Hello,

We run a chain of flying parks and rent out FPV craft by the hour. We need 2,000 a year of a 3.6-inch freestyle FPV quadcopter, delivered with its flight electronics but with an empty video bay. Each park fits its own camera and video unit.

Renters crash daily, in dry weather, on grass and dust. A landing that puts 100 N on one foot must leave nothing bent. Our staff must be able to change a damaged arm without taking out the electronics.

It has to take:
- a six-cell, 22.2 V pack of up to 220 g, with an XT60 plug and two 15 mm straps
- an action camera of up to 160 g, on the usual three-prong fitting with an M5 bolt
- a pilot's camera, a 19 mm cube behind its lens, held by M2 screws at mid-side and tilting up to 45 degrees
- a video unit of up to 33 mm square and 13 mm high, with M2 holes on a 20 or 25.5 mm square
- a USB-C plug for set-up.

Each of the four rotors should give 12 N at full throttle, and the motors must hover with everything aboard inside their continuous rating. With the pilot's camera level, we want a view 120 degrees wide with no propeller in it.

Our shelves have bays of 250 x 220 x 55 mm. The craft must fit without pack or cameras, whichever way the propellers stand. In that state, and without the video unit, it should weigh 250 g.

We can pay 220 dollars each. You are a small shop for light machined and moulded parts. We know that your router can't cut carbon-fibre or glass-fibre sheet and that you can't print flexible plastics. Frame parts must still come from you, because we will keep buying spares.

Regards,
Fleet manager

## Design

**What a rented craft has to survive**

I start with the weight in the air. The craft at about 270 g with its leads, a 220 g pack, a 160 g action camera and some 45 g of pilot's camera and video unit come to 0.7 kg. Each rotor carries 0.7 x 9.81 / 4 = 1.7 N in a hover, against 12 N at full throttle. The 100 N landing is much harder on the frame than flight is, so it sizes the arms.

**Where the motors stand**

The propellers are 91.4 mm across. The body with its side panel is 18.6 mm wide to each side at blade height, so a motor must stand at least 45.7 + 18.6 = 64.3 mm from the centreline. I take 67.5 mm, which leaves about 3 mm at the tip.

A square layout would put the motors 67.5 mm fore and aft too. It would be 135 + 91.4 = 226 mm long, and the bay is 220. It also spoils the view. From a lens level with the nose, 77 mm ahead of the middle, the front discs would begin 56 degrees off straight ahead, so only 112 degrees would be clear. I bring the motors in to 51.7 mm fore and aft. The tips of front and rear propellers still pass 12 mm apart, the length is 195 mm, and the discs begin 71 degrees off, which leaves 142 degrees clear. The front arms then run almost sideways and the rear arms sweep back from the same short clamp.

**An arm that bends last and changes fast**

A one-piece frame has fewer screws, but one bent arm would scrap it and the whole craft would have to be stripped. So each arm is separate, 4 mm thick, and clamped between a bottom and a middle plate by two M3 screws from below. A slot in its root runs onto one of the screws that carry the electronics. That locates the arm, and lets it slide out while the electronics stay in.

The rear arm is the longer one. Its 8 mm neck ends 62 mm from the motor's axis, and the foot stands 14 mm beyond the axis. The section modulus is 8 x 4² / 6 = 21.3 mm³, so 100 N gives 100 x 75.8 / 21.33 = 355 MPa. Phenolic sheet, the laminate our router can cut, breaks at about 110 MPa. Aluminium 6061-T6 yields at 276 MPa. 7075-T6 yields at 503 MPa and holds. A 3 mm arm would see 632 MPa, so 4 mm stays. At full thrust the tip rises about 0.5 mm.

The price steers the frame toward flat parts milled from sheet. One arm serves both sides, turned over, so there are two arm types to make and stock, not four. The bottom and top plates are 7075 as well, 2.5 and 2 mm thick. The middle plate is 3 mm of 6061, soft enough to take eight clinched steel nuts for the arm screws. Aluminium is heavy for this job, so all three plates are pocketed from below to a 0.8 mm floor, with full thickness kept round the screws, except that the arm screws' heads are sunk 1 mm into the bottom plate. The arms have slots under the motor and inside the clamp, and the rear arm has one more under its lead cover. All are solid where they enter the clamp.

**Height: a video unit under a battery plug**

The XT60 sits in the rear of the top plate, and its solder cups reach 10.2 mm below that plate. A shelf under it has a 1 mm floor. The video unit takes 13 mm more, so floor and roof must be over 24.2 mm apart. I set 27 mm, with turned standoffs between. The action camera's prongs end at 47.5 mm above the ground.

At the nose, two milled 7075 cheeks carry the pilot's camera in silicone inserts, 20.2 mm apart. A 19 mm cube sweeps a radius of 13.4 mm as it tilts, and the pivot is 13.6 mm above the floor. The cheeks also carry the action camera mount. The cutter leaves a 1.1 mm radius inside each cheek's toe, which would bite about 0.3 mm into the square front edge of the bottom plate. A round relief clears that corner, so nothing has to be filed at assembly.

The mount, the tail holder and the four tip guards with their feet are moulded in TPU, since we can't print it. Where M2 screws go through this soft plastic they clamp on brass spacers, so it can't creep and loosen them. The side panels are moulded polycarbonate. A die-cut silicone pad keeps the pack from sliding.

**Thrust, torque and current**

The motors drive the propellers directly. Each has a stator 21 mm across and 5.4 mm high, wound for 2,650 rpm per volt, which gives 9.55 / 2,650 = 3.6 mN m per ampere. At 30 A that is 0.108 N m. At 45,000 rpm the shaft power is 0.108 x 4,712 = 509 W. An ideal disc of this size needs about 328 W for 12 N, so the propeller must be 64% efficient by that measure. That is plausible, but a thrust stand has to confirm it. Torque follows thrust, so a hover takes 0.108 x 1.7 / 12 = 0.015 N m, against 0.05 N m rated.

Each rotor runs in two shielded 3 x 7 x 3 mm ball bearings. A screw and washer under the lower one hold the rotor down, and an O-ring between them preloads both. The upward thrust passes through that ring, so its wear belongs on the test list. The propellers are moulded in nylon, with a trailing edge of 0.5 mm so that the mould fills.

One board with four channels drives all the motors. Four single controllers on the arms would cost more and would stand where the crashes happen. At their rating the motors draw 4 x 14 = 56 A, inside the plug's 60 A. Full throttle takes up to 120 A, and after two seconds the firmware cuts that to 60 A. Two 12 AWG leads run from the plug under the top plate. Three 20 AWG leads from each motor lie on the arm under a glued cover, then climb to the board's edge. The flight controller sits above on the same four M3 screws, both boards on silicone dampers.

**Building and mending it**

The electronics' screws go up through the bottom plate first, then one arm, the middle plate and the other arms. Motors, guards and leads follow, then the boards, cheeks and standoffs, mount and tail. The top plate, panels and pad close it, and the propellers go on last, after a test without them.

To change an arm, staff take off the propeller, undo the four motor screws from below, pull off the guard, peel off the lead cover and undo two arm screws. The nuts that hold the electronics' screws to the middle plate are only snug and set in threadlocker, so the arm slides out, and the motor stays soldered.

**Check against the request**

- Bay of 250 x 220 x 55 mm: met, at 226 x 195 x 47.5 mm over the propeller circles.
- 250 g: missed. Rotors 48, stators and bases 52, plates and arms 77, cheeks, standoffs and screws 44, boards 16 and soft parts and panels 25 make about 260 g, and the leads bring it to about 270 g. Aluminium is the reason, and the miss stays open. My question to the buyer is whether 270 g plus a fuse will do, since taking 20 g out of 77 g of plates and arms would eat into what the 100 N landing needs.
- 100 N on a foot: the arms hold by the sum above. The pocketed plates and the guards are to be tested. Past about 140 N a rear arm stays bent.
- Arm change with the electronics in place: met.
- 12 N a rotor: to be tested, and on all four for two seconds at most. The buyer has yet to say if that is long enough. Hover within the rating: met, at about 0.02 of 0.05 N m on the harder-worked pair.
- 120 degree view: met, at 142 degrees with the lens level with the nose.
- Pack: XT60 met, straps met. The top plate's waist takes one strap on each side of the fins on the side panels. A waist 2 mm shorter at each end would leave each strap about 14 mm between the rounded corners, and the edge of a 15 mm strap could curl. So the waist runs from 25.5 mm ahead of the middle to 27.5 mm behind it. The fins reach 8.6 mm ahead and 10.7 mm behind, and a corner takes 0.8 mm. That leaves 25.5 - 8.6 - 0.8 = 16.1 mm in front and 27.5 - 10.7 - 0.8 = 16.0 mm behind. The plate's pocket and front windows give way there to keep their rims. The fit is still to be tested with the straps on.
- Action camera: the three prongs take its M5 bolt. Fit met; the mount under 160 g in a crash is to be tested.
- Pilot's camera: the width fits, but the full 45 degrees isn't shown. The drawing leaves 0.2 mm under its corner, and the screws' play in the inserts can take 0.1 mm of that before any tolerance. In a crash the soft inserts can let that corner touch the floor. The tolerances and the inserts' give have to be added up, and the camera windows in the cheeks raised to suit.
- Video unit: met, in a bay 34.3 mm long and 15.2 mm high for a unit of 33 and 13 mm, with both hole squares. Its sides pass below the side panels.
- USB-C: met, with a 13 x 7.2 mm opening for a plug body of up to 12.35 x 6.5 mm. A plug can reach into the front propeller's circle, so that propeller is turned aside or taken off first. With the pack in it could still start beside a hand, so the pack stays out while the plug is pushed in or pulled out, and the firmware locks all four motors while the USB port is live. Each craft is tested for that before its propellers go on, and motor tests run from the radio.
- Daily crashes, grass and dust: to be tested. The motors are open and have 0.2 mm of air gap.
- 220 dollars and 2,000 a year: not costed. The turned-over arms, the flat frame parts and the single power board serve it. Parts and machine hours must be added up before release.
- Frame parts and spares from us: met, since none needs fibre sheet or flexible printing.
- Flight electronics: both controllers are in, but the model has no radio receiver. The parks must tell us whether they fit their own; if not, it needs a place and adds weight.

Three weak spots remain. The power board has no heat sink and relies on the airstream, so it can't hold 56 A on a bench without a fan. Its temperature in flight has to be measured, and a heat sink added if it runs too hot. There is no fuse or switch, so pulling the pack is the only way to isolate the craft. A lead chafed through on the aluminium could set the pack on fire, so the red lead needs a fuse at the plug, chosen from its time curve to hold 60 A for a whole flight, carry 120 A for two seconds and still clear a short. That need is missed so far: the fuse's type, its fixing and its room between the video unit and the rear strap have to be worked out. The model that follows doesn't have it yet, and no craft goes to a park without it. The centre of mass is estimated at 13 mm from the rotors' middle, so one pair of motors works harder in a hover.

design.py (build123d, millimetres) builds the pieces and their assembly, and ends with product, the parts list, where each made piece names the folder of its shop programs. Its other words: bodies: what moves as one, the first standing still; joins: how the copies of a body hold; joints: a tree, each at 0 in the pose drawn; cables: drawn only; order: each copy with the way it comes from, and how far; show: about six seconds of the product at work; yearly: how many are made in a year; spec: the ratings, loads, sizes and flows of such a product; drives: what moves each axis; tools: tool points with their payload; balances: it walks, flies, swims or balances; tolerances: datums, sizes and fits that matter, by piece. Part 1 of 2:

FILE: design.py
"""3.6-inch freestyle FPV quadcopter with an empty video bay. The nose points to -y; the craft's own left is +x."""
from math import cos, hypot, radians, sin, sqrt, tan

from build123d import *


# Layout and levels
MOTOR_X, MOTOR_Y = 67.5, 51.7
FRONT_SWEEP, REAR_SWEEP = -13, 49.5  # each arm's angle from the cross axis
BOTTOM_T, ARM_T, MIDDLE_T, TOP_T, PAD_T = 2.5, 4, 3, 2, 2
ARM_Z, BAY_H = 5, 20
BOTTOM_Z, MOTOR_Z = ARM_Z - BOTTOM_T, ARM_Z + ARM_T
DECK_Z = MOTOR_Z + MIDDLE_T
TOP_Z = DECK_Z + BAY_H
ROOF_Z = TOP_Z + TOP_T
M2, M2_CLEAR, M3, M3_CLOSE, M5 = 2, 2.2, 3, 3.1, 5
CORNER_R = 1.1  # of the bottom plate's windows
M2_CORE, M2_RUN_OUT = 1.6, 0.8  # the tap drill, and how far it goes past a blind thread
LEAD_IN, DRAFT = 0.3, 0.6
SPACER_D, SPACER_L, WASHER_D, WASHER_T, SQUEEZE = 3.2, 1.5, 5, 0.3, 0.2  # an M2 screw through TPU seats on a spacer
SPACER_HOLE = SPACER_D - 0.1

# Arms: the motor is at the origin and +x runs to the root
ARM_W, SHAFT_OPENING = 8, 7
MOTOR_CIRCLE = 12  # the standard 12 x 12 motor foot: four M2, with opposite holes 12 apart
MOTOR_PAD = [(-17.6, 3), (-10.4, 5.7), (-7.6, 9.5), (-3.2, 9.5), (-1.4, 7.6), (1.4, 7.6), (3.2, 9.5), (7.6, 9.5), (9.8, 5.8), (13.5, ARM_W / 2)]
ARM_R = 2.4
FRONT_REACH, REAR_REACH = 53.6, 77.8  # motor to the middle of the two arm screws
ROOT = [(-6, 4), (2, 8.3), (10, 8.3), (13, 5.5), (13, -5.5), (10, -8.3), (-8, -8.3), (-16, -4)]
ROOT_SCREWS = [(5, 4.8), (-5, -4.8)]
STACK_SLOT = 3.4
# Lightening slots under the motor, the lead cover and the clamp: centre, length, width, angle. The arm is solid where it enters the clamp
MOTOR_SLOT = ((2.5, 0), 24, 4, 0)
FRONT_SLOTS = [MOTOR_SLOT, ((FRONT_REACH - 0.5, 0.5), 8, 4.5, -45)]
REAR_SLOTS = [MOTOR_SLOT, ((23.5, 0), 14, 3.2, 0), ((REAR_REACH + 2, -1.5), 12, 5, -45)]

# Plates, as half outlines
STACK_Y, STACK_SQUARE = -25.4, 20
CLAMP = [(22.5, -44.5), (25.8, -36), (22.7, -31), (22.7, -10), (20.5, 2.5)]
BOTTOM = [(9, -68), (12, -71.5), (17.2, -71.5), (17.2, -50), *CLAMP, (15.6, 6), (15.6, 46), (11.5, 52)]
NOSE_WINDOW = [(2.8, -45.3), (10.6, -48), (10.6, -60), (2.8, -56.3)]
BAY_WINDOW = [(2, 32), (7.5, 32), (7.5, 49.5), (2, 49.5)]
BAY_VENT = [(2, 11.5), (7, 11.5), (7, 20), (12, 20), (12, 29), (2, 29)]
VIDEO_SQUARES = (20, 25.5)  # the two standard patterns of video transmitters
MIDDLE = [(13, -47.5), *CLAMP, (14, 4.3)]
CLAMP_VENTS = [[(5, -40), (6, -33)], [(17, -29), (17, -21)], [(6, -11.5), (13, -8), (11.5, -2.5)]]  # in both clamp plates
VENT_R = 2
PRESS_NUT_HOLE = 4.2
ARM_SCREW_L, ARM_POCKET_D, ARM_POCKET_DEEP = 10, 6, 1  # a sunk head lets each arm screw end flush with its press nut, clear of the speed controller
TOP = [(17, -38.5), (17, -28), (15, -25.5), (12.5, -25.5), (12.5, 27.5), (14.5, 27.5), (16.5, 29.5), (16.5, 31), (15, 34), (15, 49), (13.3, 49), (13.3, 52)]  # its waist takes two 15 mm straps
TOP_CORNER_R = 0.8
CENTRE_SLOT = [(-1.5, -15.3), (1.5, -15.3), (1.5, 8.7), (-1.5, 8.7)]
SIDE_SLOTS = [[(4.5, -8), (7.5, -8), (7.5, 1.5), (4.5, 1.5)], [(3.5, 15.6), (8, 19), (8, 23), (3.5, 19.6)], [(2.2, 24.7), (6, 26.5), (6, 34.5), (2.2, 32.7)]]
BROW_WINDOW = [(6, -24.5), (9.2, -24.5), (11, -28), (9.5, -30), (6, -29)]
ARROW_SLOT = [(-5.6, -31.5), (5.6, -31.5), (0, -28.3)]
PAD_W, PAD_FRONT, PAD_REAR, PAD_NOTCH, PAD_CORNER_R = 24.6, -23, 38.5, 5, 1.5
MID_POST, REAR_POST, BROW_SCREW = (8.7, 8), (10.25, 45.8), (14.5, -34)
VIDEO_Y = (MID_POST[1] + REAR_POST[1]) / 2  # the bay is 34.3 long between the standoffs and 15 high: it takes a video unit of 33.5 square
PAD_NOTCH_AT = (MID_POST[0], MID_POST[1] - 0.4)
POST_D, POST_THREAD = 3.5, 6
KNURL = (1, 9)
LONG_POST = TOP_Z - ARM_Z

# Lightening pockets in the plates' undersides, as half outlines. Rims and screw seats keep the full thickness
POCKET_FLOOR, POCKET_R = 0.8, 1.6
NOSE_POCKET = [(10, -66.5), (11.8, -64.7), (15.5, -64.7), (15.5, -61), (9.5, -61), (2, -57.5)]
REAR_SEATS = [(6, -19.5), (6, -7), (20.5, -10.5), (19.8, -5)]  # round the rear arm's screws, in both clamp plates
CLAMP_POCKET = [(20.5, -31.4), (20.5, -18.5), *REAR_SEATS, (11.5, -5), (8, -3)]
BAY_POCKET = [(10, -0.5), (10, 3.5), (5.5, 4.5), (5.5, 25), (13.6, 25), (13.6, 34), (5.5, 34), (5.5, 48)]
DECK_POCKETS = [[(5, -45.5), (5, -41.5)], [(12, -31.4), (12, -19.5), *REAR_SEATS, (9.5, -5), (9.5, 1.5)]]
DECK_SIDE_POCKET = [(13.8, -31.4), (13.8, -45.3), (21, -43.3), (21, -40), (17.2, -38.8), (17.2, -31.4)]  # a whole outline, one on each side
TOP_POCKET = [(10.5, -23), (10.5, 3), (5.7, 5.5), (5.7, 10.5), (10.5, 13), (10.5, 28), (13, 30.5), (13, 40)]

# XT60 panel plug: pins 7.2 apart, screws 20.5 apart
XT_L, XT_W, XT_KEY, XT_PROUD, XT_BELOW, XT_WALL, XT_DEEP, XT_PLAY = 15.6, 8.1, 2.2, 3, 6, 0.9, 7.5, 0.2
XT_FLANGE_L, XT_FLANGE_T, XT_PITCH, XT_PIN_D, XT_PIN_TOP, XT_CUP_D, XT_CUP_L = 26.4, 3, 7.2, 3.5, 2.4, 4.2, 4.2
SHORT_POST = LONG_POST - XT_FLANGE_T

# Camera cage, as (y, z)
CAGE_X, CHEEK_T, BEAM_T, CHEEK_R, CHEEK_BEVEL = SHORT_POST / 2, 3.6, 5, 1.1, 0.7
SADDLE_Z, BEAM_END, BEAM_FOOT = TOP_Z - SPACER_L, -31.7, 27.4  # the beam's flat under the action camera mount
BEAM_KNEE, BROW, LIP = (-52.8, SADDLE_Z), (-76, 26), (-77.5, 6.8)
CHEEK = [(BEAM_END, SADDLE_Z), BEAM_KNEE, BROW, LIP, (-81, 4), (-79, 2), (-71.8, 2), (-71.8, ARM_Z), (-50.5, ARM_Z), (-50.5, 21.5), (-44.5, 25.5), (-42, BEAM_FOOT), (BEAM_END, BEAM_FOOT)]
BEAM_STEP = [(-68.5, 31), (-64, 24.2), (-28, 24.2)]  # the lower edge of the thick top beam
CHEEK_WINDOW = [(-58.8, 11.5), (-53.8, 13.5), (-53.8, 21.5), (-58.8, 21.5)]
CAMERA_AT, CAMERA_WINDOW, CAMERA_R = (-66.5, 18.6), (9.5, 9.5), 2.5  # high enough for a camera to tilt 45 degrees over the floor
INSERT_FLANGE, INSERT_RIM, INSERT_GRIP, INSERT_POCKET, INSERT_FLOOR = 1.9, 1.8, 0.15, 5, 2.5  # 20.2 between flanges takes a 19 to 20 mm camera
CROSSBAR_AT, CHIN_AT = (-49, 27.3), (-75.3, 5.2)
TOE_RELIEF = (-71.1, ARM_Z - 0.7)  # clears the square front edge of the bottom plate
FOOT_SCREW_Y, FOOT_THREAD = (-67.5, -54), 4.3

# Action camera mount: standard three-prong fitting with an M5 bolt
PRONG_AT, PRONG_R, PRONG_BOLT, MID_PRONG, PRONG_GAP, PRONG_SPAN, PRONG_ROOM = (-48, 40), 7.5, 5.2, 3, 3.2, 17.4, 0.3
NUT_POCKET = (7.9, 2)  # across flats and deep: it grips the bolt's M5 nut
MOUNT_REAR, MOUNT_ARCH, CRADLE_TOP, CRADLE_LIP = -38.6, -54, 37.3, 34.7
SKIRT_STEPS, SKIRT_RUN, SKIRT_RISE = 6, 3.2, 0.5
MOUNT_NOSE = MOUNT_REAR - SKIRT_STEPS * SKIRT_RUN
ARCH = [(CAGE_X, MOUNT_NOSE - 1), (CAGE_X, MOUNT_NOSE), (PRONG_SPAN / 2 + 0.4, MOUNT_ARCH)]
MOUNT_CHIN, MOUNT_FLOOR, MOUNT_KEEL, TAB_END = 31.8, 29.8, 28.4, -31.2
SLEEVE_D, SLEEVE_BORE, SLEEVE_X = 6.4, POST_D - 0.3, 6

# Tail holder
TAIL_BARS = [(55, 29.6), (55, 22.2)]
TAIL_X = LONG_POST / 2
SHELF_FRONT, SHELF_Z, TAIL_WALL = REAR_POST[1] - 3.2, 20.2, REAR_POST[1] + XT_W / 2 + 0.15  # the shelf under the battery plug
CUP_POCKET, CUP_FLOOR = 4.7, 1
TAIL = [(SHELF_FRONT, SHELF_Z), (52.4, SHELF_Z), (53.6, 19), (56.4, 19), (58.2, 20.8), (58.2, 31), (56.4, 32.8), (52.2, 32.8), (52.2, TOP_Z), (TAIL_WALL, TOP_Z),
        (TAIL_WALL, TOP_Z - XT_BELOW), (SHELF_FRONT, TOP_Z - XT_BELOW)]
STALK = [(55, 32.3), (57, 32.8), (58, 33.6), (60.5, 33.4), (61.2, 34.4), (66.5, 33.2), (67, 30.5), (55, 29)]
STALK_PLAN = [(7.6, 51), (6.9, 56), (7.2, 59), (8.2, 62), (5.6, 68)]
STALK_SECTION = [(5.5, 28), (8.6, 33), (6, 35)]
KEEL_W, KEEL = 5.6, [(55, 31), (66.5, 32), (66.5, 30.4), (70, 26.6), (60, 16.6), (55.5, 20.5)]
AERIAL_D, AERIAL_AT, AERIAL_RISE, AERIAL_BAND = 2.8, (62.8, 23.2), 45, 4.5  # grips a stem of 3 to 3.5

# Side panel: its outline as (y, z), and the x of its inner face at each station and level
PANEL_T, PANEL_R = 1.6, 0.8
PANEL = [(-78.3, 3), (-72, 3), (-72, 5.4), (-60.5, 5.4), (-51, 12.6), (-47.5, 13.5), (-45, 20.2), (-6, 20.2), (2, 24.5), (24, 25.5), (36, 26), (47, 19.2), (58, 19.2), (58, 31), (56.3, 32.8),
         (52, 32.8), (50.2, 31.7), (28, 31.7), (25, 29), (12, 29), (10, 33.7), (-8, 33.7), (-9, 30.6), (-52.8, 30.6), (-53.5, 17), (-62, 10.8), (-72, 10.8), (-77, 8)]
PANEL_LEVELS = (0, 9, 15.5, 22, 24.2, 30.6, 36)
PANEL_ROWS = {-82: (15.6,) * 7, -63: (15.6,) * 7, -53: (15.6, 17.6, 19.7, 18.2, 17, 17, 17), -44: (15.6, 17.6, 19.7, 18.2, 17, 17, 17),
              -25: (17.6, 17.6, 17.6, 17.6, 17, 16.8, 11.5), -10: (16.8, 16.8, 16.8, 16.8, 16.4, 15.7, 10.5), 10: (15.1,) * 6 + (11,),
              30: (15.1,) * 6 + (13,), 38: (TAIL_X,) * 7, 62: (TAIL_X,) * 7}
PORT, PORT_R, PORT_Z = (13, 7.2), 1, 24.95  # takes the largest USB Type-C plug body, 12.35 x 6.5
LOW_HEAD_D, LOW_HEAD_H, HEAD_POCKET, PANEL_SLOT = 4, 0.5, (4.4, 0.6), 2.8

# Tip guards and lead covers
GUARD_PLAY, GUARD_WALL, GUARD_FLOOR, GUARD_END, GUARD_DRAFT = 0.1, 1.4, SPACER_L + SQUEEZE, -1.2, 1
FOOT = [(-GUARD_FLOOR, -13.8, 10.4, 10), (-ARM_Z, -14, 8.4, 9)]  # level, centre, length, width
FOOT_CORE = [(0, -13.5, 6, 5.4), (-3.2, -13.8, 5, 4.8)]
COVER_W, COVER_BEVEL, COVER_H, COVER_ROOF, COVER_ROOM = 6.5, 0.5, 2.8, 0.8, 5.1
COVER_START, FRONT_COVER, REAR_COVER = 11.2, 26, 52

# Motor 2105.5, twelve teeth and fourteen poles
BASE_D, BASE_T, BASE_BAY_D, BASE_BAY_AT, SHOULDER_D, TUBE_D, LAND_D = 22, 2.6, 9.2, 11.2, 9.8, 8.96, 5.8
BEARING_BORE, BEARING_D, BEARING_W, INNER_RING_D, SEAT_D = 3, 7, 3, 4.3, 6.99
SEAT_BAND = [-0.006, 0.003]  # 7 N6, for outer rings under a turning load in aluminium
BEARING_Z = (1.8, 6.5)
TUBE_TOP = BEARING_Z[1] + BEARING_W
STATOR_D, STATOR_BORE, STATOR_Z, TEETH = 21, 9, 4.3, 12
LAM_T, LAMS = 0.2, 27
YOKE_D, TOOTH_W, SHOE_AT, SHOE_W, LAM_R = 11.6, 1.5, 9.6, 4.2, 0.25
STACK_H = LAM_T * LAMS
COIL_ENDS = [(6, 3, 7.3), (9.5, 4.6, 8.1)]  # radius, width, height
POLES, AIR_GAP, MAGNET_T, MAGNET_H, MAGNET_W = 14, 0.2, 1.1, 6, 3.95
MAGNET_TOP = STATOR_Z + (STACK_H + MAGNET_H) / 2
COMB_SLOT, COMB_DEEP = 4, 1.2  # teeth on the bell's spigot space the magnets
RING_BORE = STATOR_D + 2 * (AIR_GAP + MAGNET_T)
BELL_D, RING_Z, WEB_Z, BELL_TOP, SEAT_Z, PROP_SEAT_D, RIM_BEVEL = 25.2, 3.5, 11.5, 12.5, 14.3, 10.4, 0.7
SPIGOT_D, SPIGOT_BORE, SPIGOT_L = RING_BORE + 0.03, 21.6, WEB_Z - MAGNET_TOP + COMB_DEEP
SPOKES, SPOKE_W, SPOKE_SKEW, WINDOW_D, WINDOW_R = 6, 1.5, 2, (12.4, 21.4), 1.05
POST_TOP, THREAD_Z, SEAT_FOOT_D = 24.8, 18.2, 12
JOURNAL_D, COLLAR_D, SHAFT_PRESS_D, SHAFT_TOP, SHAFT_THREAD, SHAFT_BEVEL = 2.99, 4.2, 3.02, 15.5, 3.8, 0.1
SHIM_T, O_CORD, O_SQUEEZED = 0.4, 1, 0.8
SHAFT_END = BEARING_Z[0] - SHIM_T - O_SQUEEZED

# Propeller 3.6 inch. Rows: radius, leading edge (y, z), trailing edge (y, z), thickness
HUB_D, HUB_H, HUB_BORE, HUB_DRAFT, BLADES, TRAILING_EDGE, CAMBER = 10.8, 5.5, 5.05, 1, 3, 0.5, 0.035
AEROFOIL = [(0, 0), (0.03, 0.47), (0.12, 0.83), (0.3, 1), (0.55, 0.82), (0.8, 0.44), (1, 0)]  # a NACA four-digit section: fractions of the chord and of the thickness
BLADE = [(3, 4.1, 3.2, -3.4, 1.4, 4.2), (6, 5.1, 4.2, -3.6, 1, 3), (9, 6.2, 5.3, -3.8, 0.6, 2.2), (15, 7.9, 6.3, -4.6, 0.2, 1.5), (21, 8.4, 6.4, -4.2, 0.3, 1.2),
         (27, 8.3, 6, -2.9, 1.1, 1), (33, 7.6, 5.3, -1.7, 1.8, 0.9), (39, 6, 4.2, -0.9, 2, 0.8), (45.6, 3, 2.7, -0.4, 1.8, 0.65)]
BLADE_ANGLE = 20

# Boards and their mounting
BOARD_T, BOARD_HOLE, BOARD_R = 1.6, 4, 1
ESC = [(15, -21), (17, -19), (17, -15.5), (20.5, -12.3), (20.5, 12.3), (17, 15.5), (17, 19), (15, 21)]
FC_W, FC_L, FC_R = 31, 36, 2
DAMPER_D, DAMPER_UNDER, DAMPER_OVER, DAMPER_SQUEEZE, THIN_NUT, TOP_NUT = 5.6, 2.4, 1.6, 0.3, 1.8, 2.4
DAMPER_H = DAMPER_UNDER + BOARD_T + DAMPER_OVER
ESC_Z = DECK_Z + THIN_NUT + DAMPER_UNDER
FC_Z = ESC_Z + DAMPER_H
PHASE_PAD_X, PHASE_PAD_Y, PHASE_HOLE, BATTERY_PAD, BATTERY_HOLE = 18.9, (2, 5.9, 9.8), 1.5, (9.9, 17.6), 2.8
CAP_D, CAP_L, CAP_PITCH, CAP_LEAD, CAP_HOLE, CAP_Y, CAP_REACH, CAP_RISE = 10, 12.5, 5, 0.6, 0.9, 19.3, 2.7, 1
CAP_PAD, CAP_PAD_Y = (8, 6, 2), 0.8
SOCKET, SOCKET_MOUTH, PLUG_GRIP, PLUG_OUT, WAYS = (10, 4.25, 2.9), (8.6, 3, 2), 0.04, 2, 8  # JST SH, 1 mm pitch
ESC_SOCKET_Y, FC_SOCKET_Y = -20.4, -17.4  # the sockets' mouths
LEAD_D, LEAD_PITCH, BATTERY_LEAD_D, SIGNAL_D = 1.6, 1.7, 4.4, 0.8

SIDES = (1, -1)
SIDE_VIEW = Plane.YZ  # sketches as (y, z), extruded along +x


def both(half):
    """A symmetric outline from its +x half."""
    return [*half, *[(-x, y) for x, y in reversed(half)]]


def pair(point):
    return [(side * point[0], point[1]) for side in SIDES]


def square(pitch, y=0):
    return [(a * pitch / 2, y + b * pitch / 2) for a in SIDES for b in SIDES]


def outline(points, radius=0):
    """A flat shape through the points, with its corners rounded."""
    area = sum(a[0] * b[1] - b[0] * a[1] for a, b in zip(points, [*points[1:], points[0]]))
    with BuildSketch(mode=Mode.PRIVATE) as shape:
        Polygon(*(points if area > 0 else points[::-1]), align=None)
        if radius:
            fillet(shape.vertices(), radius)
    return shape.sketch


def twins(points, radius):
    return [outline(points, radius), outline([(-x, y) for x, y in points], radius)]


def turned(points):
    """A half section (r, z), to revolve about z."""
    return Plane.XZ * outline(points)


def motor_place(side, sweep):
    """The motor's foot, with +x along the arm toward the body."""
    y = MOTOR_Y if sweep > 0 else -MOTOR_Y
    return Location((side * MOTOR_X, y, MOTOR_Z), (0, 0, 180 + sweep if side > 0 else -sweep))


ARMS = [(FRONT_SWEEP, FRONT_REACH), (REAR_SWEEP, REAR_REACH)]
ARM_SCREWS = [spot for sweep, reach in ARMS for x, y in ROOT_SCREWS for spot in pair(tuple((motor_place(1, sweep) * Pos(reach + x, y)).position))]
STACK_SCREWS = square(STACK_SQUARE, STACK_Y)
MOTOR_SCREWS = square(MOTOR_CIRCLE / sqrt(2))
INNER_SCREWS, GUARD_SCREWS = MOTOR_SCREWS[:2], MOTOR_SCREWS[2:]
FOOT_SCREWS = [spot for y in FOOT_SCREW_Y for spot in pair((CAGE_X + CHEEK_T / 2, y))]
FLOOR_SCREWS = FOOT_SCREWS + pair(MID_POST) + pair(REAR_POST)
ROOF_SCREWS = pair(BROW_SCREW) + pair(MID_POST) + pair(REAR_POST)
VIDEO_HOLES = [spot for pitch in VIDEO_SQUARES for spot in square(pitch, VIDEO_Y)]
PAD_OUTLINE = [*MOTOR_PAD[::-1], *[(x, -y) for x, y in MOTOR_PAD]]


def clamp_vents():
    return [outline(both(vent), VENT_R) for vent in CLAMP_VENTS]


def bottom_pockets():
    return [outline(both(half), POCKET_R) for half in (NOSE_POCKET, CLAMP_POCKET, BAY_POCKET)]


def middle_pockets():
    return [*[outline(both(half), POCKET_R) for half in DECK_POCKETS], *twins(DECK_SIDE_POCKET, POCKET_R)]


def top_pockets():
    return [outline(both(TOP_POCKET), POCKET_R)]


def from_below(spots, z=0):
    return [Location((x, y, z), (180, 0, 0)) for x, y in spots]


def make_bottom_plate():
    with BuildPart() as plate:
        with BuildSketch():
            add(outline(both(BOTTOM), 2))
            for window in (NOSE_WINDOW, BAY_WINDOW, BAY_VENT):
                add(twins(window, CORNER_R), mode=Mode.SUBTRACT)
            add(clamp_vents(), mode=Mode.SUBTRACT)
        extrude(amount=BOTTOM_T)
        with BuildSketch():
            add(bottom_pockets())
        extrude(amount=BOTTOM_T - POCKET_FLOOR, mode=Mode.SUBTRACT)
        with Locations(*from_below(ARM_SCREWS)):
            Hole(ARM_POCKET_D / 2, ARM_POCKET_DEEP)
        with Locations(*from_below(ARM_SCREWS, ARM_POCKET_DEEP), *from_below(STACK_SCREWS)):
            CounterSinkHole(M3_CLOSE / 2, M3_CLOSE / 2 + LEAD_IN, counter_sink_angle=90)
        with Locations(*FLOOR_SCREWS, *VIDEO_HOLES):
            Hole(M2_CLEAR / 2)
    return plate.part


def make_middle_plate():
    with BuildPart() as plate:
        with BuildSketch():
            add(outline(both(MIDDLE), 2))
            add(clamp_vents(), mode=Mode.SUBTRACT)
        extrude(amount=MIDDLE_T)
        with BuildSketch():
            add(middle_pockets())
        extrude(amount=MIDDLE_T - POCKET_FLOOR, mode=Mode.SUBTRACT)
        with Locations(*ARM_SCREWS):
            Hole(PRESS_NUT_HOLE / 2)
        with Locations(*from_below(STACK_SCREWS)):
            CounterSinkHole(M3_CLOSE / 2, M3_CLOSE / 2 + LEAD_IN, counter_sink_angle=90)
    return plate.part


def xt_outline(more):
    """The XT60's keyed section, grown by so much."""
    x, y, key = XT_L / 2 + more, XT_W / 2 + more, XT_KEY + 0.6 * more
    return outline([(-x, -y), (x - key, -y), (x, key - y), (x, y - key), (x - key, y), (-x, y)], max(0.8 + more, 0.3))


def top_slots():
    return [outline(CENTRE_SLOT, TOP_CORNER_R), *[slot for points in SIDE_SLOTS for slot in twins(points, TOP_CORNER_R)]]


def make_top_plate():
    with BuildPart() as plate:
        with BuildSketch():
            add(outline(both(TOP), TOP_CORNER_R))
            add([*top_slots(), *twins(BROW_WINDOW, TOP_CORNER_R), outline(ARROW_SLOT, TOP_CORNER_R)], mode=Mode.SUBTRACT)
            with Locations((0, REAR_POST[1])):
                add(xt_outline(XT_PLAY), mode=Mode.SUBTRACT)
        extrude(amount=TOP_T)
        with BuildSketch():
            add(top_pockets())
        extrude(amount=TOP_T - POCKET_FLOOR, mode=Mode.SUBTRACT)
        with Locations(*ROOF_SCREWS):
            Hole(M2_CLEAR / 2)
    return plate.part


def make_arm(sweep, reach, slots):
    """One arm serves both sides, turned over. It slides in between the clamp plates until its slot seats on a stack screw."""
    stack = (motor_place(1, sweep).inverse() * Pos(STACK_SQUARE / 2, STACK_Y + STACK_SQUARE / 2 * (1 if sweep > 0 else -1))).position
    with BuildPart() as arm:
        with BuildSketch():
            add(outline(PAD_OUTLINE + [(reach + x, y) for x, y in ROOT[::-1]], ARM_R))
            with Locations((stack.X + 10, stack.Y)):
                SlotCenterToCenter(20, STACK_SLOT, mode=Mode.SUBTRACT)
            Circle(SHAFT_OPENING / 2, mode=Mode.SUBTRACT)
            for centre, long, wide, angle in slots:
                with Locations(centre):
                    SlotOverall(long, wide, angle, mode=Mode.SUBTRACT)
        extrude(amount=ARM_T / 2, both=True)
        with Locations(*MOTOR_SCREWS):
            Hole(M2_CLEAR / 2)
        screws = [(reach + x, y) for x, y in ROOT_SCREWS]
        with Locations(*[(x, y, ARM_T / 2) for x, y in screws], *from_below(screws, -ARM_T / 2)):
            CounterSinkHole(M3_CLOSE / 2, M3_CLOSE / 2 + LEAD_IN, ARM_T, counter_sink_angle=90)
    return arm.part


def make_front_arm():
    return make_arm(FRONT_SWEEP, FRONT_REACH, FRONT_SLOTS)


def make_rear_arm():
    return make_arm(REAR_SWEEP, REAR_REACH, REAR_SLOTS)


def make_standoff(length):
    with BuildPart() as post:
        Cylinder(POST_D / 2, length, align=(Align.CENTER, Align.CENTER, Align.MIN))
        chamfer(post.edges().filter_by(GeomType.CIRCLE), 0.2)
        with Locations(Plane.XY.offset(length), -Plane.XY):
            CounterBoreHole(M2_CORE / 2, M2 / 2, POST_THREAD, POST_THREAD + M2_RUN_OUT)
    return post.part


def make_long_standoff():
    return make_standoff(LONG_POST)


def make_short_standoff():
    return make_standoff(SHORT_POST)


def bevel(start, end, x, up):
    """What a 90 degree chamfer mill takes off the face at x, with its point on the edge from start to end."""
    a, b = Vector(x, *start), Vector(x, *end)
    along = Plane(a, x_dir=(up, 0, 0), z_dir=(b - a).normalized())
    with BuildPart(mode=Mode.PRIVATE) as cut:
        extrude(along * outline([(-CHEEK_BEVEL, 0), (0, CHEEK_BEVEL), (0, -CHEEK_BEVEL)]), (b - a).length)
        with Locations(Plane(b, z_dir=(-up, 0, 0))):
            Cone(CHEEK_BEVEL, 0, CHEEK_BEVEL, align=(Align.CENTER, Align.CENTER, Align.MIN))
    return cut.part


def past(a, b, by):
    """The point so far beyond a, on the line from b."""
    return tuple(Vector(a) + (Vector(a) - Vector(b)).normalized() * by)[:2]


def cheek_top(y):
    return BEAM_KNEE[1] + (y - BEAM_KNEE[0]) * (BROW[1] - BEAM_KNEE[1]) / (BROW[0] - BEAM_KNEE[0])


# The bevelled edges: start, end, the face's x, and the way it looks
BEVELS = [(past(BROW, LIP, 2), past(LIP, BROW, -1), x, up) for x, up in ((0, -1), (CHEEK_T, 1))] + [
    (BEAM_STEP[0], past(BEAM_STEP[1], BEAM_STEP[0], 1), BEAM_T, 1), (*[(y, cheek_top(y)) for y in (BEAM_STEP[0][0], MOUNT_NOSE - 1)], BEAM_T, 1)]


def make_left_cheek():
    """Its inner face is x = 0."""
    with BuildPart() as cheek:
        with BuildSketch(SIDE_VIEW):
            add(outline(CHEEK, CHEEK_R))
            add(outline(CHEEK_WINDOW, CHEEK_R), mode=Mode.SUBTRACT)
            with Locations(CAMERA_AT):
                RectangleRounded(*CAMERA_WINDOW, CAMERA_R, mode=Mode.SUBTRACT)
            with Locations(TOE_RELIEF):
                Circle(CHEEK_R, mode=Mode.SUBTRACT)
        extrude(amount=BEAM_T)
        with BuildSketch(SIDE_VIEW.offset(CHEEK_T)):
            add(outline([*BEAM_STEP, (BEAM_STEP[-1][0], -5), (-90, -5), (-90, BEAM_STEP[0][1])]))
        extrude(amount=BEAM_T, mode=Mode.SUBTRACT)
        add([bevel(*edge) for edge in BEVELS], mode=Mode.SUBTRACT)
        with BuildSketch(SIDE_VIEW):
            with Locations(CROSSBAR_AT):
                Circle(M2_CLEAR / 2)
            with Locations(CHIN_AT):
                Circle(M2 / 2)
        extrude(amount=BEAM_T, mode=Mode.SUBTRACT)
        with Locations((BROW_SCREW[0] - CAGE_X, BROW_SCREW[1], SADDLE_Z)):
            Hole(M2 / 2, BEAM_T)
        with Locations(*[Location((CHEEK_T / 2, y, ARM_Z), (180, 0, 0)) for y in FOOT_SCREW_Y]):
            CounterBoreHole(M2_CORE / 2, M2 / 2, FOOT_THREAD, FOOT_THREAD + M2_RUN_OUT)
    return cheek.part


def make_right_cheek():
    return mirror(make_left_cheek(), Plane.YZ)


def make_camera_insert():
    """A soft plug for the cheek's window, with the pivot hole for the camera's M2 screw."""
    wide, high = CAMERA_WINDOW
    with BuildPart() as insert:
        with BuildSketch():
            RectangleRounded(wide + 2 * INSERT_RIM, high + 2 * INSERT_RIM, CAMERA_R)
        extrude(amount=-INSERT_FLANGE)
        with BuildSketch():
            RectangleRounded(wide + 2 * INSERT_GRIP, high + 2 * INSERT_GRIP, CAMERA_R + INSERT_GRIP)
        extrude(amount=CHEEK_T)
        with Locations((0, 0, CHEEK_T)):
            CounterBoreHole(M2_CLEAR / 2, INSERT_POCKET / 2, CHEEK_T + INSERT_FLANGE - INSERT_FLOOR)
    return insert.part


def panel_side(shift, far):
    """All that lies between the panel's faceted face, moved out by shift, and the plane x = far."""
    rims = [[*[(x + shift, y, z) for x, z in zip(row, PANEL_LEVELS)], (far, y, PANEL_LEVELS[-1]), (far, y, PANEL_LEVELS[0])] for y, row in PANEL_ROWS.items()]
    return Solid.make_loft([Wire.make_polygon(rim) for rim in rims], ruled=True)


def make_left_panel():
    """The crossbar's screw locates it; the others stand in slots."""
    with BuildPart() as panel:
        with BuildSketch(SIDE_VIEW):
            add(outline(PANEL, PANEL_R))
            with Locations((STACK_Y, PORT_Z)):
                RectangleRounded(*PORT, PORT_R, mode=Mode.SUBTRACT)
            with Locations(CHIN_AT, *TAIL_BARS):
                SlotOverall(PANEL_SLOT, M2_CLEAR, mode=Mode.SUBTRACT)
        extrude(amount=25)
        add([panel_side(0, -1), panel_side(PANEL_T, 30)], mode=Mode.SUBTRACT)
        with Locations(Location((CAGE_X + BEAM_T + PANEL_T, *CROSSBAR_AT), (0, 90, 0))):
            CounterBoreHole(M2_CLEAR / 2, HEAD_POCKET[0] / 2, HEAD_POCKET[1], PANEL_T)
    return panel.part


def make_right_panel():
    return mirror(make_left_panel(), Plane.YZ)


def drafted(x, width, level, low, high, way=1):
    """A bar along y that has this width at the level; it narrows upward, or downward if way is -1."""
    half = [(width / 2 - way * (z - level) * tan(radians(DRAFT)), z) for z in (low, high)]
    with BuildPart(mode=Mode.PRIVATE) as bar:
        extrude(Pos(x, 0, 0) * (Plane.XZ * outline(both(half))), 100, both=True)
    return bar.part


def make_camera_mount():
    """Its sleeves grip the crossbar, its skirts lie on the cheeks, and the brow screws clamp its tab under the top plate."""
    (y, z), lean, tab_top = PRONG_AT, tan(radians(DRAFT)), TOP_Z + SQUEEZE
    front = y - PRONG_R
    with BuildPart() as prongs:
        with BuildSketch(SIDE_VIEW):
            with Locations(PRONG_AT):
                Circle(PRONG_R)
            add(outline([(front, z), (front - (z - MOUNT_CHIN) * lean, MOUNT_CHIN), (MOUNT_ARCH, MOUNT_FLOOR), (MOUNT_REAR, MOUNT_FLOOR), (MOUNT_REAR, ROOF_Z),
                         (MOUNT_REAR - 0.3, CRADLE_TOP), (y + PRONG_R + 0.1, CRADLE_TOP), (y + PRONG_R, z)]))
        extrude(amount=CAGE_X, both=True)
        add(drafted(0, PRONG_SPAN, z, 0, 2 * z), mode=Mode.INTERSECT)
    with BuildPart() as slots:
        with BuildSketch(SIDE_VIEW):
            with Locations(PRONG_AT):
                Circle(PRONG_R + PRONG_ROOM)
            add(outline([(MOUNT_NOSE, CRADLE_LIP), (y, CRADLE_LIP), (y, CRADLE_TOP), (TAB_END, CRADLE_TOP), (TAB_END, 2 * z), (MOUNT_NOSE, 2 * z)]))
        extrude(amount=CAGE_X, both=True)
        add(Part([drafted(side * (MID_PRONG + PRONG_GAP) / 2, PRONG_GAP, z, 0, 2 * z, -1).solid() for side in SIDES]), mode=Mode.INTERSECT)
    steps = [(MOUNT_REAR - (k + end) * SKIRT_RUN, ROOF_Z - k * SKIRT_RISE) for k in range(SKIRT_STEPS) for end in (0, 1)]
    with BuildPart() as mount:
        skirt = [*steps, (MOUNT_NOSE, cheek_top(MOUNT_NOSE)), BEAM_KNEE, (TAB_END, SADDLE_Z), (TAB_END, tab_top), (MOUNT_REAR, tab_top)]
        extrude(SIDE_VIEW * outline(skirt), CAGE_X + BEAM_T, both=True)
        add(drafted(0, 2 * (CAGE_X + BEAM_T), SADDLE_Z, SADDLE_Z - 2, 2 * z), mode=Mode.INTERSECT)
        floor = [(MOUNT_ARCH, MOUNT_CHIN - 1), (MOUNT_ARCH, MOUNT_FLOOR), (y + 1.2, MOUNT_FLOOR), (y + 1.5, MOUNT_KEEL), (TAB_END, MOUNT_KEEL), (TAB_END, MOUNT_CHIN - 1)]
        extrude(SIDE_VIEW * outline(floor), CAGE_X, both=True)
        extrude(Pos(0, 0, TOP_Z) * outline(both(ARCH)), 5, both=True, mode=Mode.SUBTRACT)
        with BuildPart():
            with BuildSketch(SIDE_VIEW):
                with Locations(CROSSBAR_AT):
                    Circle(SLEEVE_D / 2)
                    add(outline(both([(SLEEVE_D / 2, 0), (SLEEVE_D / 2 + 0.2, MOUNT_FLOOR - CROSSBAR_AT[1])])))
            extrude(amount=CAGE_X, both=True)
            add(drafted(0, 2 * CAGE_X, MOUNT_FLOOR, 0, MOUNT_FLOOR, -1), mode=Mode.INTERSECT)
            add(drafted(0, 2 * SLEEVE_X, MOUNT_KEEL, 0, z), mode=Mode.SUBTRACT)
        add(prongs.part)
        add(slots.part, mode=Mode.SUBTRACT)
        with BuildSketch(SIDE_VIEW):
            with Locations(PRONG_AT):
                Circle(PRONG_BOLT / 2)
            with Locations(CROSSBAR_AT):
                Circle(SLEEVE_BORE / 2)
        extrude(amount=CAGE_X, both=True, mode=Mode.SUBTRACT)
        with BuildSketch(SIDE_VIEW.offset(PRONG_SPAN / 2 - NUT_POCKET[1])):
            with Locations(PRONG_AT):
                RegularPolygon(NUT_POCKET[0] / 2, 6, major_radius=False)
        extrude(amount=2 * NUT_POCKET[1], mode=Mode.SUBTRACT)
        with Locations(*pair(BROW_SCREW)):
            Hole(SPACER_HOLE / 2)
    return mount.part


def cup_pockets():
    """The room for the battery plug's two solder cups and their leads, open to the front."""
    low, high = SHELF_Z + CUP_FLOOR, TOP_Z - XT_BELOW
    with BuildPart(mode=Mode.PRIVATE) as pockets:
        with BuildSketch(Plane.XY.offset(low)):
            with Locations(*pair((XT_PITCH / 2, REAR_POST[1] - CUP_POCKET / 2))):
                SlotCenterToCenter(CUP_POCKET, CUP_POCKET, rotation=90)
        extrude(amount=high - low + 1, taper=-DRAFT)
    return pockets.part


def aerial_grooves(side):
    """The grooves that open to one side. With those of the other side they leave three springy bands round the aerial's stem, well clear of the battery plug."""
    along = Plane((0, *AERIAL_AT), x_dir=(1, 0, 0), z_dir=(0, cos(radians(AERIAL_RISE)), sin(radians(AERIAL_RISE))))
    spans = [(-0.5, 1)] if side > 0 else [(-2, 1.5), (0.5, 1.5)]  # start and length, in bands
    with BuildPart(mode=Mode.PRIVATE) as grooves:
        for start, long in spans:
            with BuildSketch(along.offset(start * AERIAL_BAND)):
                with Locations((side * KEEL_W / 2, 0)):
                    SlotCenterToCenter(KEEL_W, AERIAL_D)
            extrude(amount=long * AERIAL_BAND)
    return grooves.part


def make_tail_holder():
    """Its shelf grips the rear standoffs, seats the battery plug and shrouds its terminals. Two crossbars through it carry the side panels, and its stalk takes the video aerial."""
    with BuildPart() as tail:
        extrude(SIDE_VIEW * outline(STALK), TAIL_X, both=True, taper=DRAFT)
        extrude(outline(both(STALK_PLAN)), 2 * ROOF_Z, mode=Mode.INTERSECT)
        extrude(Plane.XZ * outline(both(STALK_SECTION)), 100, both=True, mode=Mode.INTERSECT)
        extrude(SIDE_VIEW * outline(KEEL), KEEL_W / 2, both=True, taper=DRAFT)
        extrude(SIDE_VIEW * outline(TAIL), TAIL_X, both=True, taper=DRAFT)
        with BuildSketch(SIDE_VIEW):
            with Locations(*TAIL_BARS):
                Circle(SLEEVE_BORE / 2)
        extrude(amount=TAIL_X, both=True, mode=Mode.SUBTRACT)
        with Locations(*pair(REAR_POST)):
            Hole(SLEEVE_BORE / 2)
        add([cup_pockets(), *[aerial_grooves(side) for side in SIDES]], mode=Mode.SUBTRACT)
    return tail.part


def make_tip_guard():
    """A soft shoe round the arm's tip, with the landing foot. z = 0 is the arm's underside."""
    pad = outline(PAD_OUTLINE, ARM_R)
    with BuildPart() as guard:
        with BuildSketch(Plane.XY.offset(-GUARD_FLOOR)):
            offset(pad, GUARD_PLAY + GUARD_WALL)
        extrude(amount=GUARD_FLOOR + ARM_T, taper=GUARD_DRAFT)
        with BuildSketch():
            offset(pad, GUARD_PLAY)
        extrude(amount=ARM_T, taper=-GUARD_DRAFT, mode=Mode.SUBTRACT)
        side = [(GUARD_END + 0.2, -GUARD_FLOOR), (GUARD_END, ARM_T), (-25, ARM_T), (-25, -GUARD_FLOOR)]
        extrude(Plane.XZ * outline(side), 15, both=True, mode=Mode.INTERSECT)
        for sections, mode in ((FOOT, Mode.ADD), (FOOT_CORE, Mode.SUBTRACT)):
            for z, x, long, wide in sections:
                with BuildSketch(Plane.XY.offset(z)):
                    with Locations((x, 0)):
                        RectangleRounded(long, wide, 0.4 * wide)
            loft(mode=mode)
        with Locations(*GUARD_SCREWS):
            Hole(SPACER_HOLE / 2)
    return guard.part


def make_battery_pad():
    with BuildPart() as pad:
        with BuildSketch():
            add(outline(both([(PAD_W / 2, PAD_FRONT), (PAD_W / 2, PAD_REAR)]), PAD_CORNER_R))
            add(top_slots(), mode=Mode.SUBTRACT)
            with Locations(*pair((PAD_NOTCH_AT[0] + 3, PAD_NOTCH_AT[1]))):
                SlotCenterToCenter(6, PAD_NOTCH, mode=Mode.SUBTRACT)
        extrude(amount=PAD_T)
    return pad.part


COVER_SECTION = both([(COVER_ROOM / 2, COVER_H - COVER_ROOF), (COVER_ROOM / 2, 0), (COVER_W / 2, 0), (COVER_W / 2, COVER_H - COVER_BEVEL), (COVER_W / 2 - COVER_BEVEL, COVER_H)])


def make_cover(length):
    with BuildPart() as cover:
        extrude(SIDE_VIEW * outline(COVER_SECTION), length)
    return cover.part


def make_front_cover():
    return make_cover(FRONT_COVER)


def make_rear_cover():
    return make_cover(REAR_COVER)


# Motor
def make_motor_base():
    low, high, seat, land = BEARING_Z[0] + BEARING_W, BEARING_Z[1], SEAT_D / 2, LAND_D / 2
    with BuildPart() as base:
        revolve(turned([(seat + LEAD_IN, 0), (BASE_D / 2, 0), (BASE_D / 2, BASE_T), (SHOULDER_D / 2, BASE_T), (SHOULDER_D / 2, STATOR_Z), (TUBE_D / 2, STATOR_Z),
                        (TUBE_D / 2, TUBE_TOP - LEAD_IN), (TUBE_D / 2 - LEAD_IN, TUBE_TOP), (seat + LEAD_IN, TUBE_TOP), (seat, TUBE_TOP - LEAD_IN), (seat, high), (land, high),
                        (land, low), (seat, low), (seat, LEAD_IN)]), Axis.Z)
        with PolarLocations(BASE_BAY_AT, 4):
            Hole(BASE_BAY_D / 2)  # the leads leave through one of these bays
        with Locations(*MOTOR_SCREWS):
            Hole(M2 / 2)
    return base.part


def lamination_sketch():
    with BuildSketch(mode=Mode.PRIVATE) as sheet:
        Circle(YOKE_D / 2)
        with PolarLocations(0, TEETH):
            Rectangle(STATOR_D / 2, TOOTH_W, align=(Align.MIN, Align.CENTER))
        with PolarLocations(SHOE_AT, TEETH):
            Rectangle(2, SHOE_W, align=(Align.MIN, Align.CENTER))
        Circle(STATOR_D / 2, mode=Mode.INTERSECT)
        fillet([v for v in sheet.vertices() if hypot(v.X, v.Y) < SHOE_AT + 0.1], LAM_R)
        Circle(STATOR_BORE / 2, mode=Mode.SUBTRACT)
    return sheet.sketch


def make_lamination():
    with BuildPart() as lamination:
        extrude(lamination_sketch(), LAM_T)
    return lamination.part


def make_winding():
    """Twelve coils and the ring of wires that links them; z = 0 is the middle of the stack."""
    with BuildPart() as coil:
        for radius, wide, high in COIL_ENDS:
            with BuildSketch(SIDE_VIEW.offset(radius)):
                RectangleRounded(wide, high, 0.45 * wide)
        loft()
        Box(STATOR_D, TOOTH_W + 0.5, STACK_H + 0.04, mode=Mode.SUBTRACT)
    with BuildPart() as winding:
        with Locations((0, 0, -STACK_H / 2 - 0.45)):
            Cylinder(COIL_ENDS[0][0] + 0.4, 0.7)
            Hole(SHOULDER_D / 2 + 0.2)
        with PolarLocations(0, TEETH):
            add(coil.part)
    return winding.part


def bell_windows():
    with BuildSketch(mode=Mode.PRIVATE) as windows:
        Circle(WINDOW_D[1] / 2)
        Circle(WINDOW_D[0] / 2, mode=Mode.SUBTRACT)
        with PolarLocations(0, SPOKES):
            with Locations((0, SPOKE_SKEW)):
                Rectangle(BELL_D, SPOKE_W, align=(Align.MIN, Align.CENTER), mode=Mode.SUBTRACT)
        fillet(windows.vertices(), WINDOW_R)
    return windows.sketch


def make_bell():
    """The top of the rotor, with the propeller's seat, its M5 post, and the comb for the magnets."""
    foot, bore, post = WEB_Z - SPIGOT_L, BEARING_BORE / 2, M5 / 2
    with BuildPart() as bell:
        revolve(turned([(0, SHAFT_TOP + 1), (bore, SHAFT_TOP + 1), (bore, WEB_Z + LEAD_IN), (bore + LEAD_IN, WEB_Z), (SPIGOT_BORE / 2, WEB_Z), (SPIGOT_BORE / 2, foot),
                        (SPIGOT_D / 2 - LEAD_IN, foot), (SPIGOT_D / 2, foot + LEAD_IN), (SPIGOT_D / 2, WEB_Z), (BELL_D / 2, WEB_Z), (BELL_D / 2, BELL_TOP - RIM_BEVEL),
                        (BELL_D / 2 - RIM_BEVEL, BELL_TOP), (SEAT_FOOT_D / 2, BELL_TOP), (PROP_SEAT_D / 2, SEAT_Z), (post, SEAT_Z),
                        (post, POST_TOP - 0.5), (post - 0.5, POST_TOP), (0, POST_TOP)]), Axis.Z)
        extrude(bell_windows(), SEAT_Z, mode=Mode.SUBTRACT)
        with BuildSketch(Plane.XY.offset(MAGNET_TOP)):
            with PolarLocations(RING_BORE / 2, POLES):
                Rectangle(4 * MAGNET_T, COMB_SLOT)
        extrude(amount=-COMB_DEEP, mode=Mode.SUBTRACT)
    return bell.part


def make_flux_ring():
    with BuildPart() as ring:
        with BuildSketch(Plane.XY.offset(RING_Z)):
            Circle(BELL_D / 2)
            Circle(RING_BORE / 2, mode=Mode.SUBTRACT)
        extrude(amount=WEB_Z - RING_Z)
    return ring.part


def make_magnet():
    with BuildPart() as magnet:
        with BuildSketch(Plane.XY.offset(MAGNET_TOP)):
            Circle(RING_BORE / 2 - 0.02)
            Circle(STATOR_D / 2 + AIR_GAP, mode=Mode.SUBTRACT)
            Rectangle(RING_BORE, MAGNET_W, align=(Align.MIN, Align.CENTER), mode=Mode.INTERSECT)
        extrude(amount=-MAGNET_H)
    return magnet.part


def make_shaft():
    journal, press = JOURNAL_D / 2, SHAFT_PRESS_D / 2
    with BuildPart() as shaft:
        revolve(turned([(0, SHAFT_END), (journal - SHAFT_BEVEL, SHAFT_END), (journal, SHAFT_END + LEAD_IN), (journal, TUBE_TOP), (COLLAR_D / 2, TUBE_TOP), (COLLAR_D / 2, WEB_Z),
                        (press, WEB_Z), (press, SHAFT_TOP - LEAD_IN), (press - SHAFT_BEVEL, SHAFT_TOP), (0, SHAFT_TOP)]), Axis.Z)
        with Locations(Location((0, 0, SHAFT_END), (180, 0, 0))):
            CounterBoreHole(M2_CORE / 2, M2 / 2, SHAFT_THREAD, SHAFT_THREAD + M2_RUN_OUT)
    return shaft.part

def blade_point(row, c, lift=0.0):
    """The point so far above the camber line, at the fraction c of the chord behind the leading edge."""
    r, lead_y, lead_z, trail_y, trail_z, _ = row
    chord = lead_y - trail_y
    return r, lead_y - c * chord, lead_z + c * (trail_z - lead_z) + 4 * c * (1 - c) * CAMBER * chord + lift


def blade_section(row):
    """One curve from the trailing edge, round the nose and back."""
    flanks = [(side * sqrt(c), c, side * (share * (row[5] - 0.3 * TRAILING_EDGE) + c * TRAILING_EDGE) / 2) for side in SIDES for c, share in AEROFOIL if c or side > 0]
    stations, points = zip(*[(u, blade_point(row, c, lift)) for u, c, lift in sorted(flanks)])
    return Wire([Edge.make_spline(list(points), parameters=list(stations)), Edge.make_line(points[-1], points[0])])


def make_ccw_propeller():
    blade = Solid.make_loft([blade_section(row) for row in BLADE])
    with BuildPart() as propeller:
        Cone(HUB_D / 2, HUB_D / 2 - HUB_H * tan(radians(HUB_DRAFT)), HUB_H, align=(Align.CENTER, Align.CENTER, Align.MIN))
        with PolarLocations(0, BLADES):
            add(blade)
        Hole(HUB_BORE / 2)  # reamed, for an M5 motor post
    return propeller.part


def make_cw_propeller():
    return mirror(make_ccw_propeller(), Plane.XZ)


# Boards
def make_speed_controller():
    with BuildPart() as board:
        extrude(outline(both(ESC), BOARD_R), BOARD_T)
        with Locations(*square(STACK_SQUARE)):
            Hole(BOARD_HOLE / 2)
        with Locations(*pair((CAP_PITCH / 2, CAP_Y))):
            Hole(CAP_HOLE / 2)
        with Locations(*pair(BATTERY_PAD)):
            Hole(BATTERY_HOLE / 2)
        with Locations(*[spot for y in PHASE_PAD_Y for end in SIDES for spot in pair((PHASE_PAD_X, end * y))]):
            Hole(PHASE_HOLE / 2)
    return board.part


def make_flight_controller():
    with BuildPart() as board:
        with BuildSketch():
            RectangleRounded(FC_W, FC_L, FC_R)
        extrude(amount=BOARD_T)
        with Locations(*square(STACK_SQUARE)):
            Hole(BOARD_HOLE / 2)
    return board.part


def make_damper():
    """It buttons into a board, whose underside is z = 0."""
    bore, neck, rim, top = M3_CLOSE / 2 - 0.05, BOARD_HOLE / 2, DAMPER_D / 2, BOARD_T + DAMPER_OVER
    with BuildPart() as damper:
        revolve(turned([(bore, -DAMPER_UNDER), (rim, -DAMPER_UNDER), (rim, 0), (neck, 0), (neck, BOARD_T), (rim, BOARD_T), (rim, top - 0.8), (rim - 0.5, top), (bore, top)]), Axis.Z)
    return damper.part


# Bought parts
def make_button_screw(d, length):
    head, high, key = {M2: (3.5, 1.3, 1.3), M3: (5.7, 1.65, 2)}[d]
    with BuildPart() as screw:
        with BuildSketch(Plane.XZ):
            with BuildLine():
                rim = Polyline((0.2 * head, high), (0, high), (0, -length), (0.38 * d, -length), (d / 2, 0.12 * d - length), (d / 2, 0), (head / 2, 0), (head / 2, 0.25))
                RadiusArc(rim @ 0, rim @ 1, 0.6 * head)
            make_face()
        revolve(axis=Axis.Z)
        with BuildSketch(Plane.XY.offset(high)):
            RegularPolygon(key / 2, 6, major_radius=False)
        extrude(amount=-0.65 * high, mode=Mode.SUBTRACT)
    return screw.part


def make_flat_head_screw(head, high, length):
    with BuildPart() as screw:
        revolve(turned([(0, high), (head / 2 - 0.4 * high, high), (head / 2, 0.6 * high), (head / 2, 0), (M2 / 2, 0), (M2 / 2, -length), (0, -length)]), Axis.Z)
        with BuildSketch(Plane.XY.offset(high)):
            RegularPolygon(0.65, 6, major_radius=False)
        extrude(amount=-0.7, mode=Mode.SUBTRACT)
    return screw.part


def make_nut(d, flats, high, collar=0, flange=None):
    corner = flats / sqrt(3)
    with BuildPart() as nut:
        with BuildSketch():
            RegularPolygon(corner, 6)
        extrude(amount=high)
        revolve(turned([(0, 0), (flats / 2, 0), (corner + 0.1, 0.3), (corner + 0.1, high - 0.3), (flats / 2, high), (0, high)]), Axis.Z, mode=Mode.INTERSECT)
        if collar:
            Cylinder(flats / 2 - 0.4, high + collar, align=(Align.CENTER, Align.CENTER, Align.MIN))
            fillet(nut.edges().group_by(Axis.Z)[-1], 0.8)
        if flange:
            revolve(turned([(0, 0), (flange / 2, 0), (flange / 2, 0.6), (flats / 2 - 0.2, 1.2), (0, 1.2)]), Axis.Z)
        Hole(d / 2)
    return nut.part


def make_ring(bore, outside, high):
    with BuildPart() as ring:
        with BuildSketch():
            Circle(outside / 2)
            Circle(bore / 2, mode=Mode.SUBTRACT)
        extrude(amount=high)
    return ring.part


def make_press_nut():
    with BuildPart() as nut:
        revolve(turned([(M3 / 2, -0.9), (PRESS_NUT_HOLE / 2, -0.9), (PRESS_NUT_HOLE / 2, 0), (3.15, 0), (3.15, 1.5), (M3 / 2, 1.5)]), Axis.Z)
    return nut.part


def make_o_ring():
    with BuildPart() as ring:
        Torus((BEARING_BORE + O_CORD) / 2, O_CORD / 2)
    return ring.part


def make_xt_housing():
    """z = 0 lies against the underside of the top plate."""
    with BuildPart() as housing:
        extrude(Pos(0, 0, -XT_BELOW) * xt_outline(0), XT_BELOW + XT_PROUD)
        with BuildSketch():
            RectangleRounded(XT_FLANGE_L, XT_W, 3)
        extrude(amount=-XT_FLANGE_T)
        extrude(Pos(0, 0, XT_PROUD) * xt_outline(-XT_WALL), -XT_DEEP, mode=Mode.SUBTRACT)
        with Locations(*pair((REAR_POST[0], 0))):
            Hole(M2_CLEAR / 2)
        with Locations(*pair((XT_PITCH / 2, 0))):
            Hole(XT_PIN_D / 2)
    return housing.part


def make_xt_pin():
    pin, cup, end = XT_PIN_D / 2, XT_CUP_D / 2, -XT_BELOW - XT_CUP_L
    with BuildPart() as contact:
        revolve(turned([(0, XT_PIN_TOP), (pin - 0.6, XT_PIN_TOP), (pin, XT_PIN_TOP - 0.8), (pin, -XT_BELOW), (cup, -XT_BELOW), (cup, end), (pin, end), (pin, -XT_BELOW - 0.6), (0, -XT_BELOW - 0.6)]), Axis.Z)
        with Locations((0, -cup, end)):
            Box(XT_CUP_D, XT_CUP_D, 2 * XT_CUP_L - 1.2, mode=Mode.SUBTRACT)  # the solder cup is open on one side
    return contact.part


def make_capacitor():
    """It lies along +y; its bent leads go down through the board, whose top is z = 0."""
    with BuildPart() as capacitor:
        with Locations(Location((0, CAP_REACH + CAP_L / 2, CAP_RISE), (90, 0, 0))):
            Cylinder(CAP_D / 2, CAP_L)
        fillet(capacitor.edges().filter_by(GeomType.CIRCLE), 0.6)
        for x, _ in pair((CAP_PITCH / 2, 0)):
            with BuildLine():
                FilletPolyline((x, 0, -BOARD_T - 0.6), (x, 0, CAP_RISE), (x, CAP_REACH + 1, CAP_RISE), radius=0.7)
            with BuildSketch(Plane((x, 0, -BOARD_T - 0.6))):
                Circle(CAP_LEAD / 2)
            sweep()
    return capacitor.part


def make_capacitor_pad():
    with BuildPart() as pad:
        Box(*CAP_PAD, align=(Align.CENTER, Align.CENTER, Align.MIN))
    return pad.part


def make_socket():
    """Its mouth is at y = 0 and faces -y."""
    with BuildPart() as socket:
        Box(*SOCKET, align=(Align.CENTER, Align.MIN, Align.MIN))
        with Locations((0, 0, SOCKET[2] / 2)):
            Box(*SOCKET_MOUTH, align=(Align.CENTER, Align.MIN, Align.CENTER), mode=Mode.SUBTRACT)
    return socket.part


def make_plug():
    with BuildPart() as plug:
        with Locations((0, 0, SOCKET[2] / 2)):
            Box(SOCKET_MOUTH[0] + PLUG_GRIP, *SOCKET_MOUTH[1:], align=(Align.CENTER, Align.MIN, Align.CENTER))
            Box(SOCKET[0], PLUG_OUT, SOCKET[2] - 0.3, align=(Align.CENTER, Align.MAX, Align.CENTER))
    return plug.part


# The four drives: name, side, sweep, sense of rotation seen from above
DRIVES = [("front left", 1, FRONT_SWEEP, 1), ("front right", -1, FRONT_SWEEP, -1), ("rear left", 1, REAR_SWEEP, -1), ("rear right", -1, REAR_SWEEP, 1)]
MOTORS = [motor_place(side, sweep) for _, side, sweep, _ in DRIVES]
ROTORS = [Location(place.position, (0, 0, BLADE_ANGLE if side < 0 else 180 - BLADE_ANGLE)) for place, (_, side, _, _) in zip(MOTORS, DRIVES)]
UP = Rot(180, 0, 0)  # a screw that goes in from below
SOCKETS = [Pos(0, STACK_Y + ESC_SOCKET_Y, ESC_Z + BOARD_T), Pos(0, STACK_Y + FC_SOCKET_Y, FC_Z + BOARD_T)]


def sideways(side, x, spot):
    """A place at (y, z) on one side, with its +z pointing outward."""
    return Location(Plane((side * x, *spot), x_dir=(0, 1, 0), z_dir=(side, 0, 0)))


def arm_place(place, side):
    return place * Pos(0, 0, -ARM_T / 2) * Rot(0 if side > 0 else 180, 0, 0)


if __name__ == "__main__":
    front_arm, rear_arm, long_post, short_post = make_front_arm(), make_rear_arm(), make_long_standoff(), make_short_standoff()
    insert, guard, front_cover, rear_cover, damper = make_camera_insert(), make_tip_guard(), make_front_cover(), make_rear_cover(), make_damper()
    base, lamination, winding, bell, flux_ring, magnet, shaft = make_motor_base(), make_lamination(), make_winding(), make_bell(), make_flux_ring(), make_magnet(), make_shaft()
    ccw, cw = make_ccw_propeller(), make_cw_propeller()
    inner_ring, outer_ring = make_ring(BEARING_BORE, INNER_RING_D, BEARING_W), make_ring(INNER_RING_D + 0.2, BEARING_D, BEARING_W)
    shim, o_ring, shaft_screw = make_ring(BEARING_BORE + 0.05, INNER_RING_D, SHIM_T), make_o_ring(), make_flat_head_screw(5.2, 1, 3)
    m2x5, m2x6, m2x8, m2x10 = (make_button_screw(M2, length) for length in (5, 6, 8, 10))
    arm_screw, stack_screw, low_screw = make_button_screw(M3, ARM_SCREW_L), make_button_screw(M3, 25), make_flat_head_screw(LOW_HEAD_D, LOW_HEAD_H, 10)
    press_nut, thin_nut, top_nut, lock_nut = make_press_nut(), make_nut(M3, 5.5, THIN_NUT), make_nut(M3, 5.5, TOP_NUT), make_nut(M5, 8, 3.2, 1.4, flange=10.4)
    xt_pin, socket, plug = make_xt_pin(), make_socket(), make_plug()
    spacer, washer = make_ring(M2_CLEAR, SPACER_D, SPACER_L), make_ring(M2_CLEAR, WASHER_D, WASHER_T)
    assembly = Compound(children=[
        Pos(0, 0, BOTTOM_Z) * make_bottom_plate(),  # Bottom plate-1
        Pos(0, 0, MOTOR_Z) * make_middle_plate(),  # Middle plate-1
        Pos(0, 0, TOP_Z) * make_top_plate(),  # Top plate-1
        Pos(0, 0, ROOF_Z) * make_battery_pad(),  # Battery pad-1
        *[arm_place(place, side) * front_arm for place, side in zip(MOTORS[:2], SIDES)],  # Front arm
        *[arm_place(place, side) * rear_arm for place, side in zip(MOTORS[2:], SIDES)],  # Rear arm
        *[Pos(x, y, DECK_Z) * press_nut for x, y in ARM_SCREWS],  # Press nut
        *[Pos(x, y, BOTTOM_Z + ARM_POCKET_DEEP) * UP * arm_screw for x, y in ARM_SCREWS],  # Arm screw
        *[Pos(x, y, ARM_Z) * long_post for x, y in pair(MID_POST)],  # Long standoff
        *[sideways(1, -TAIL_X, spot) * long_post for spot in TAIL_BARS],  # Long standoff
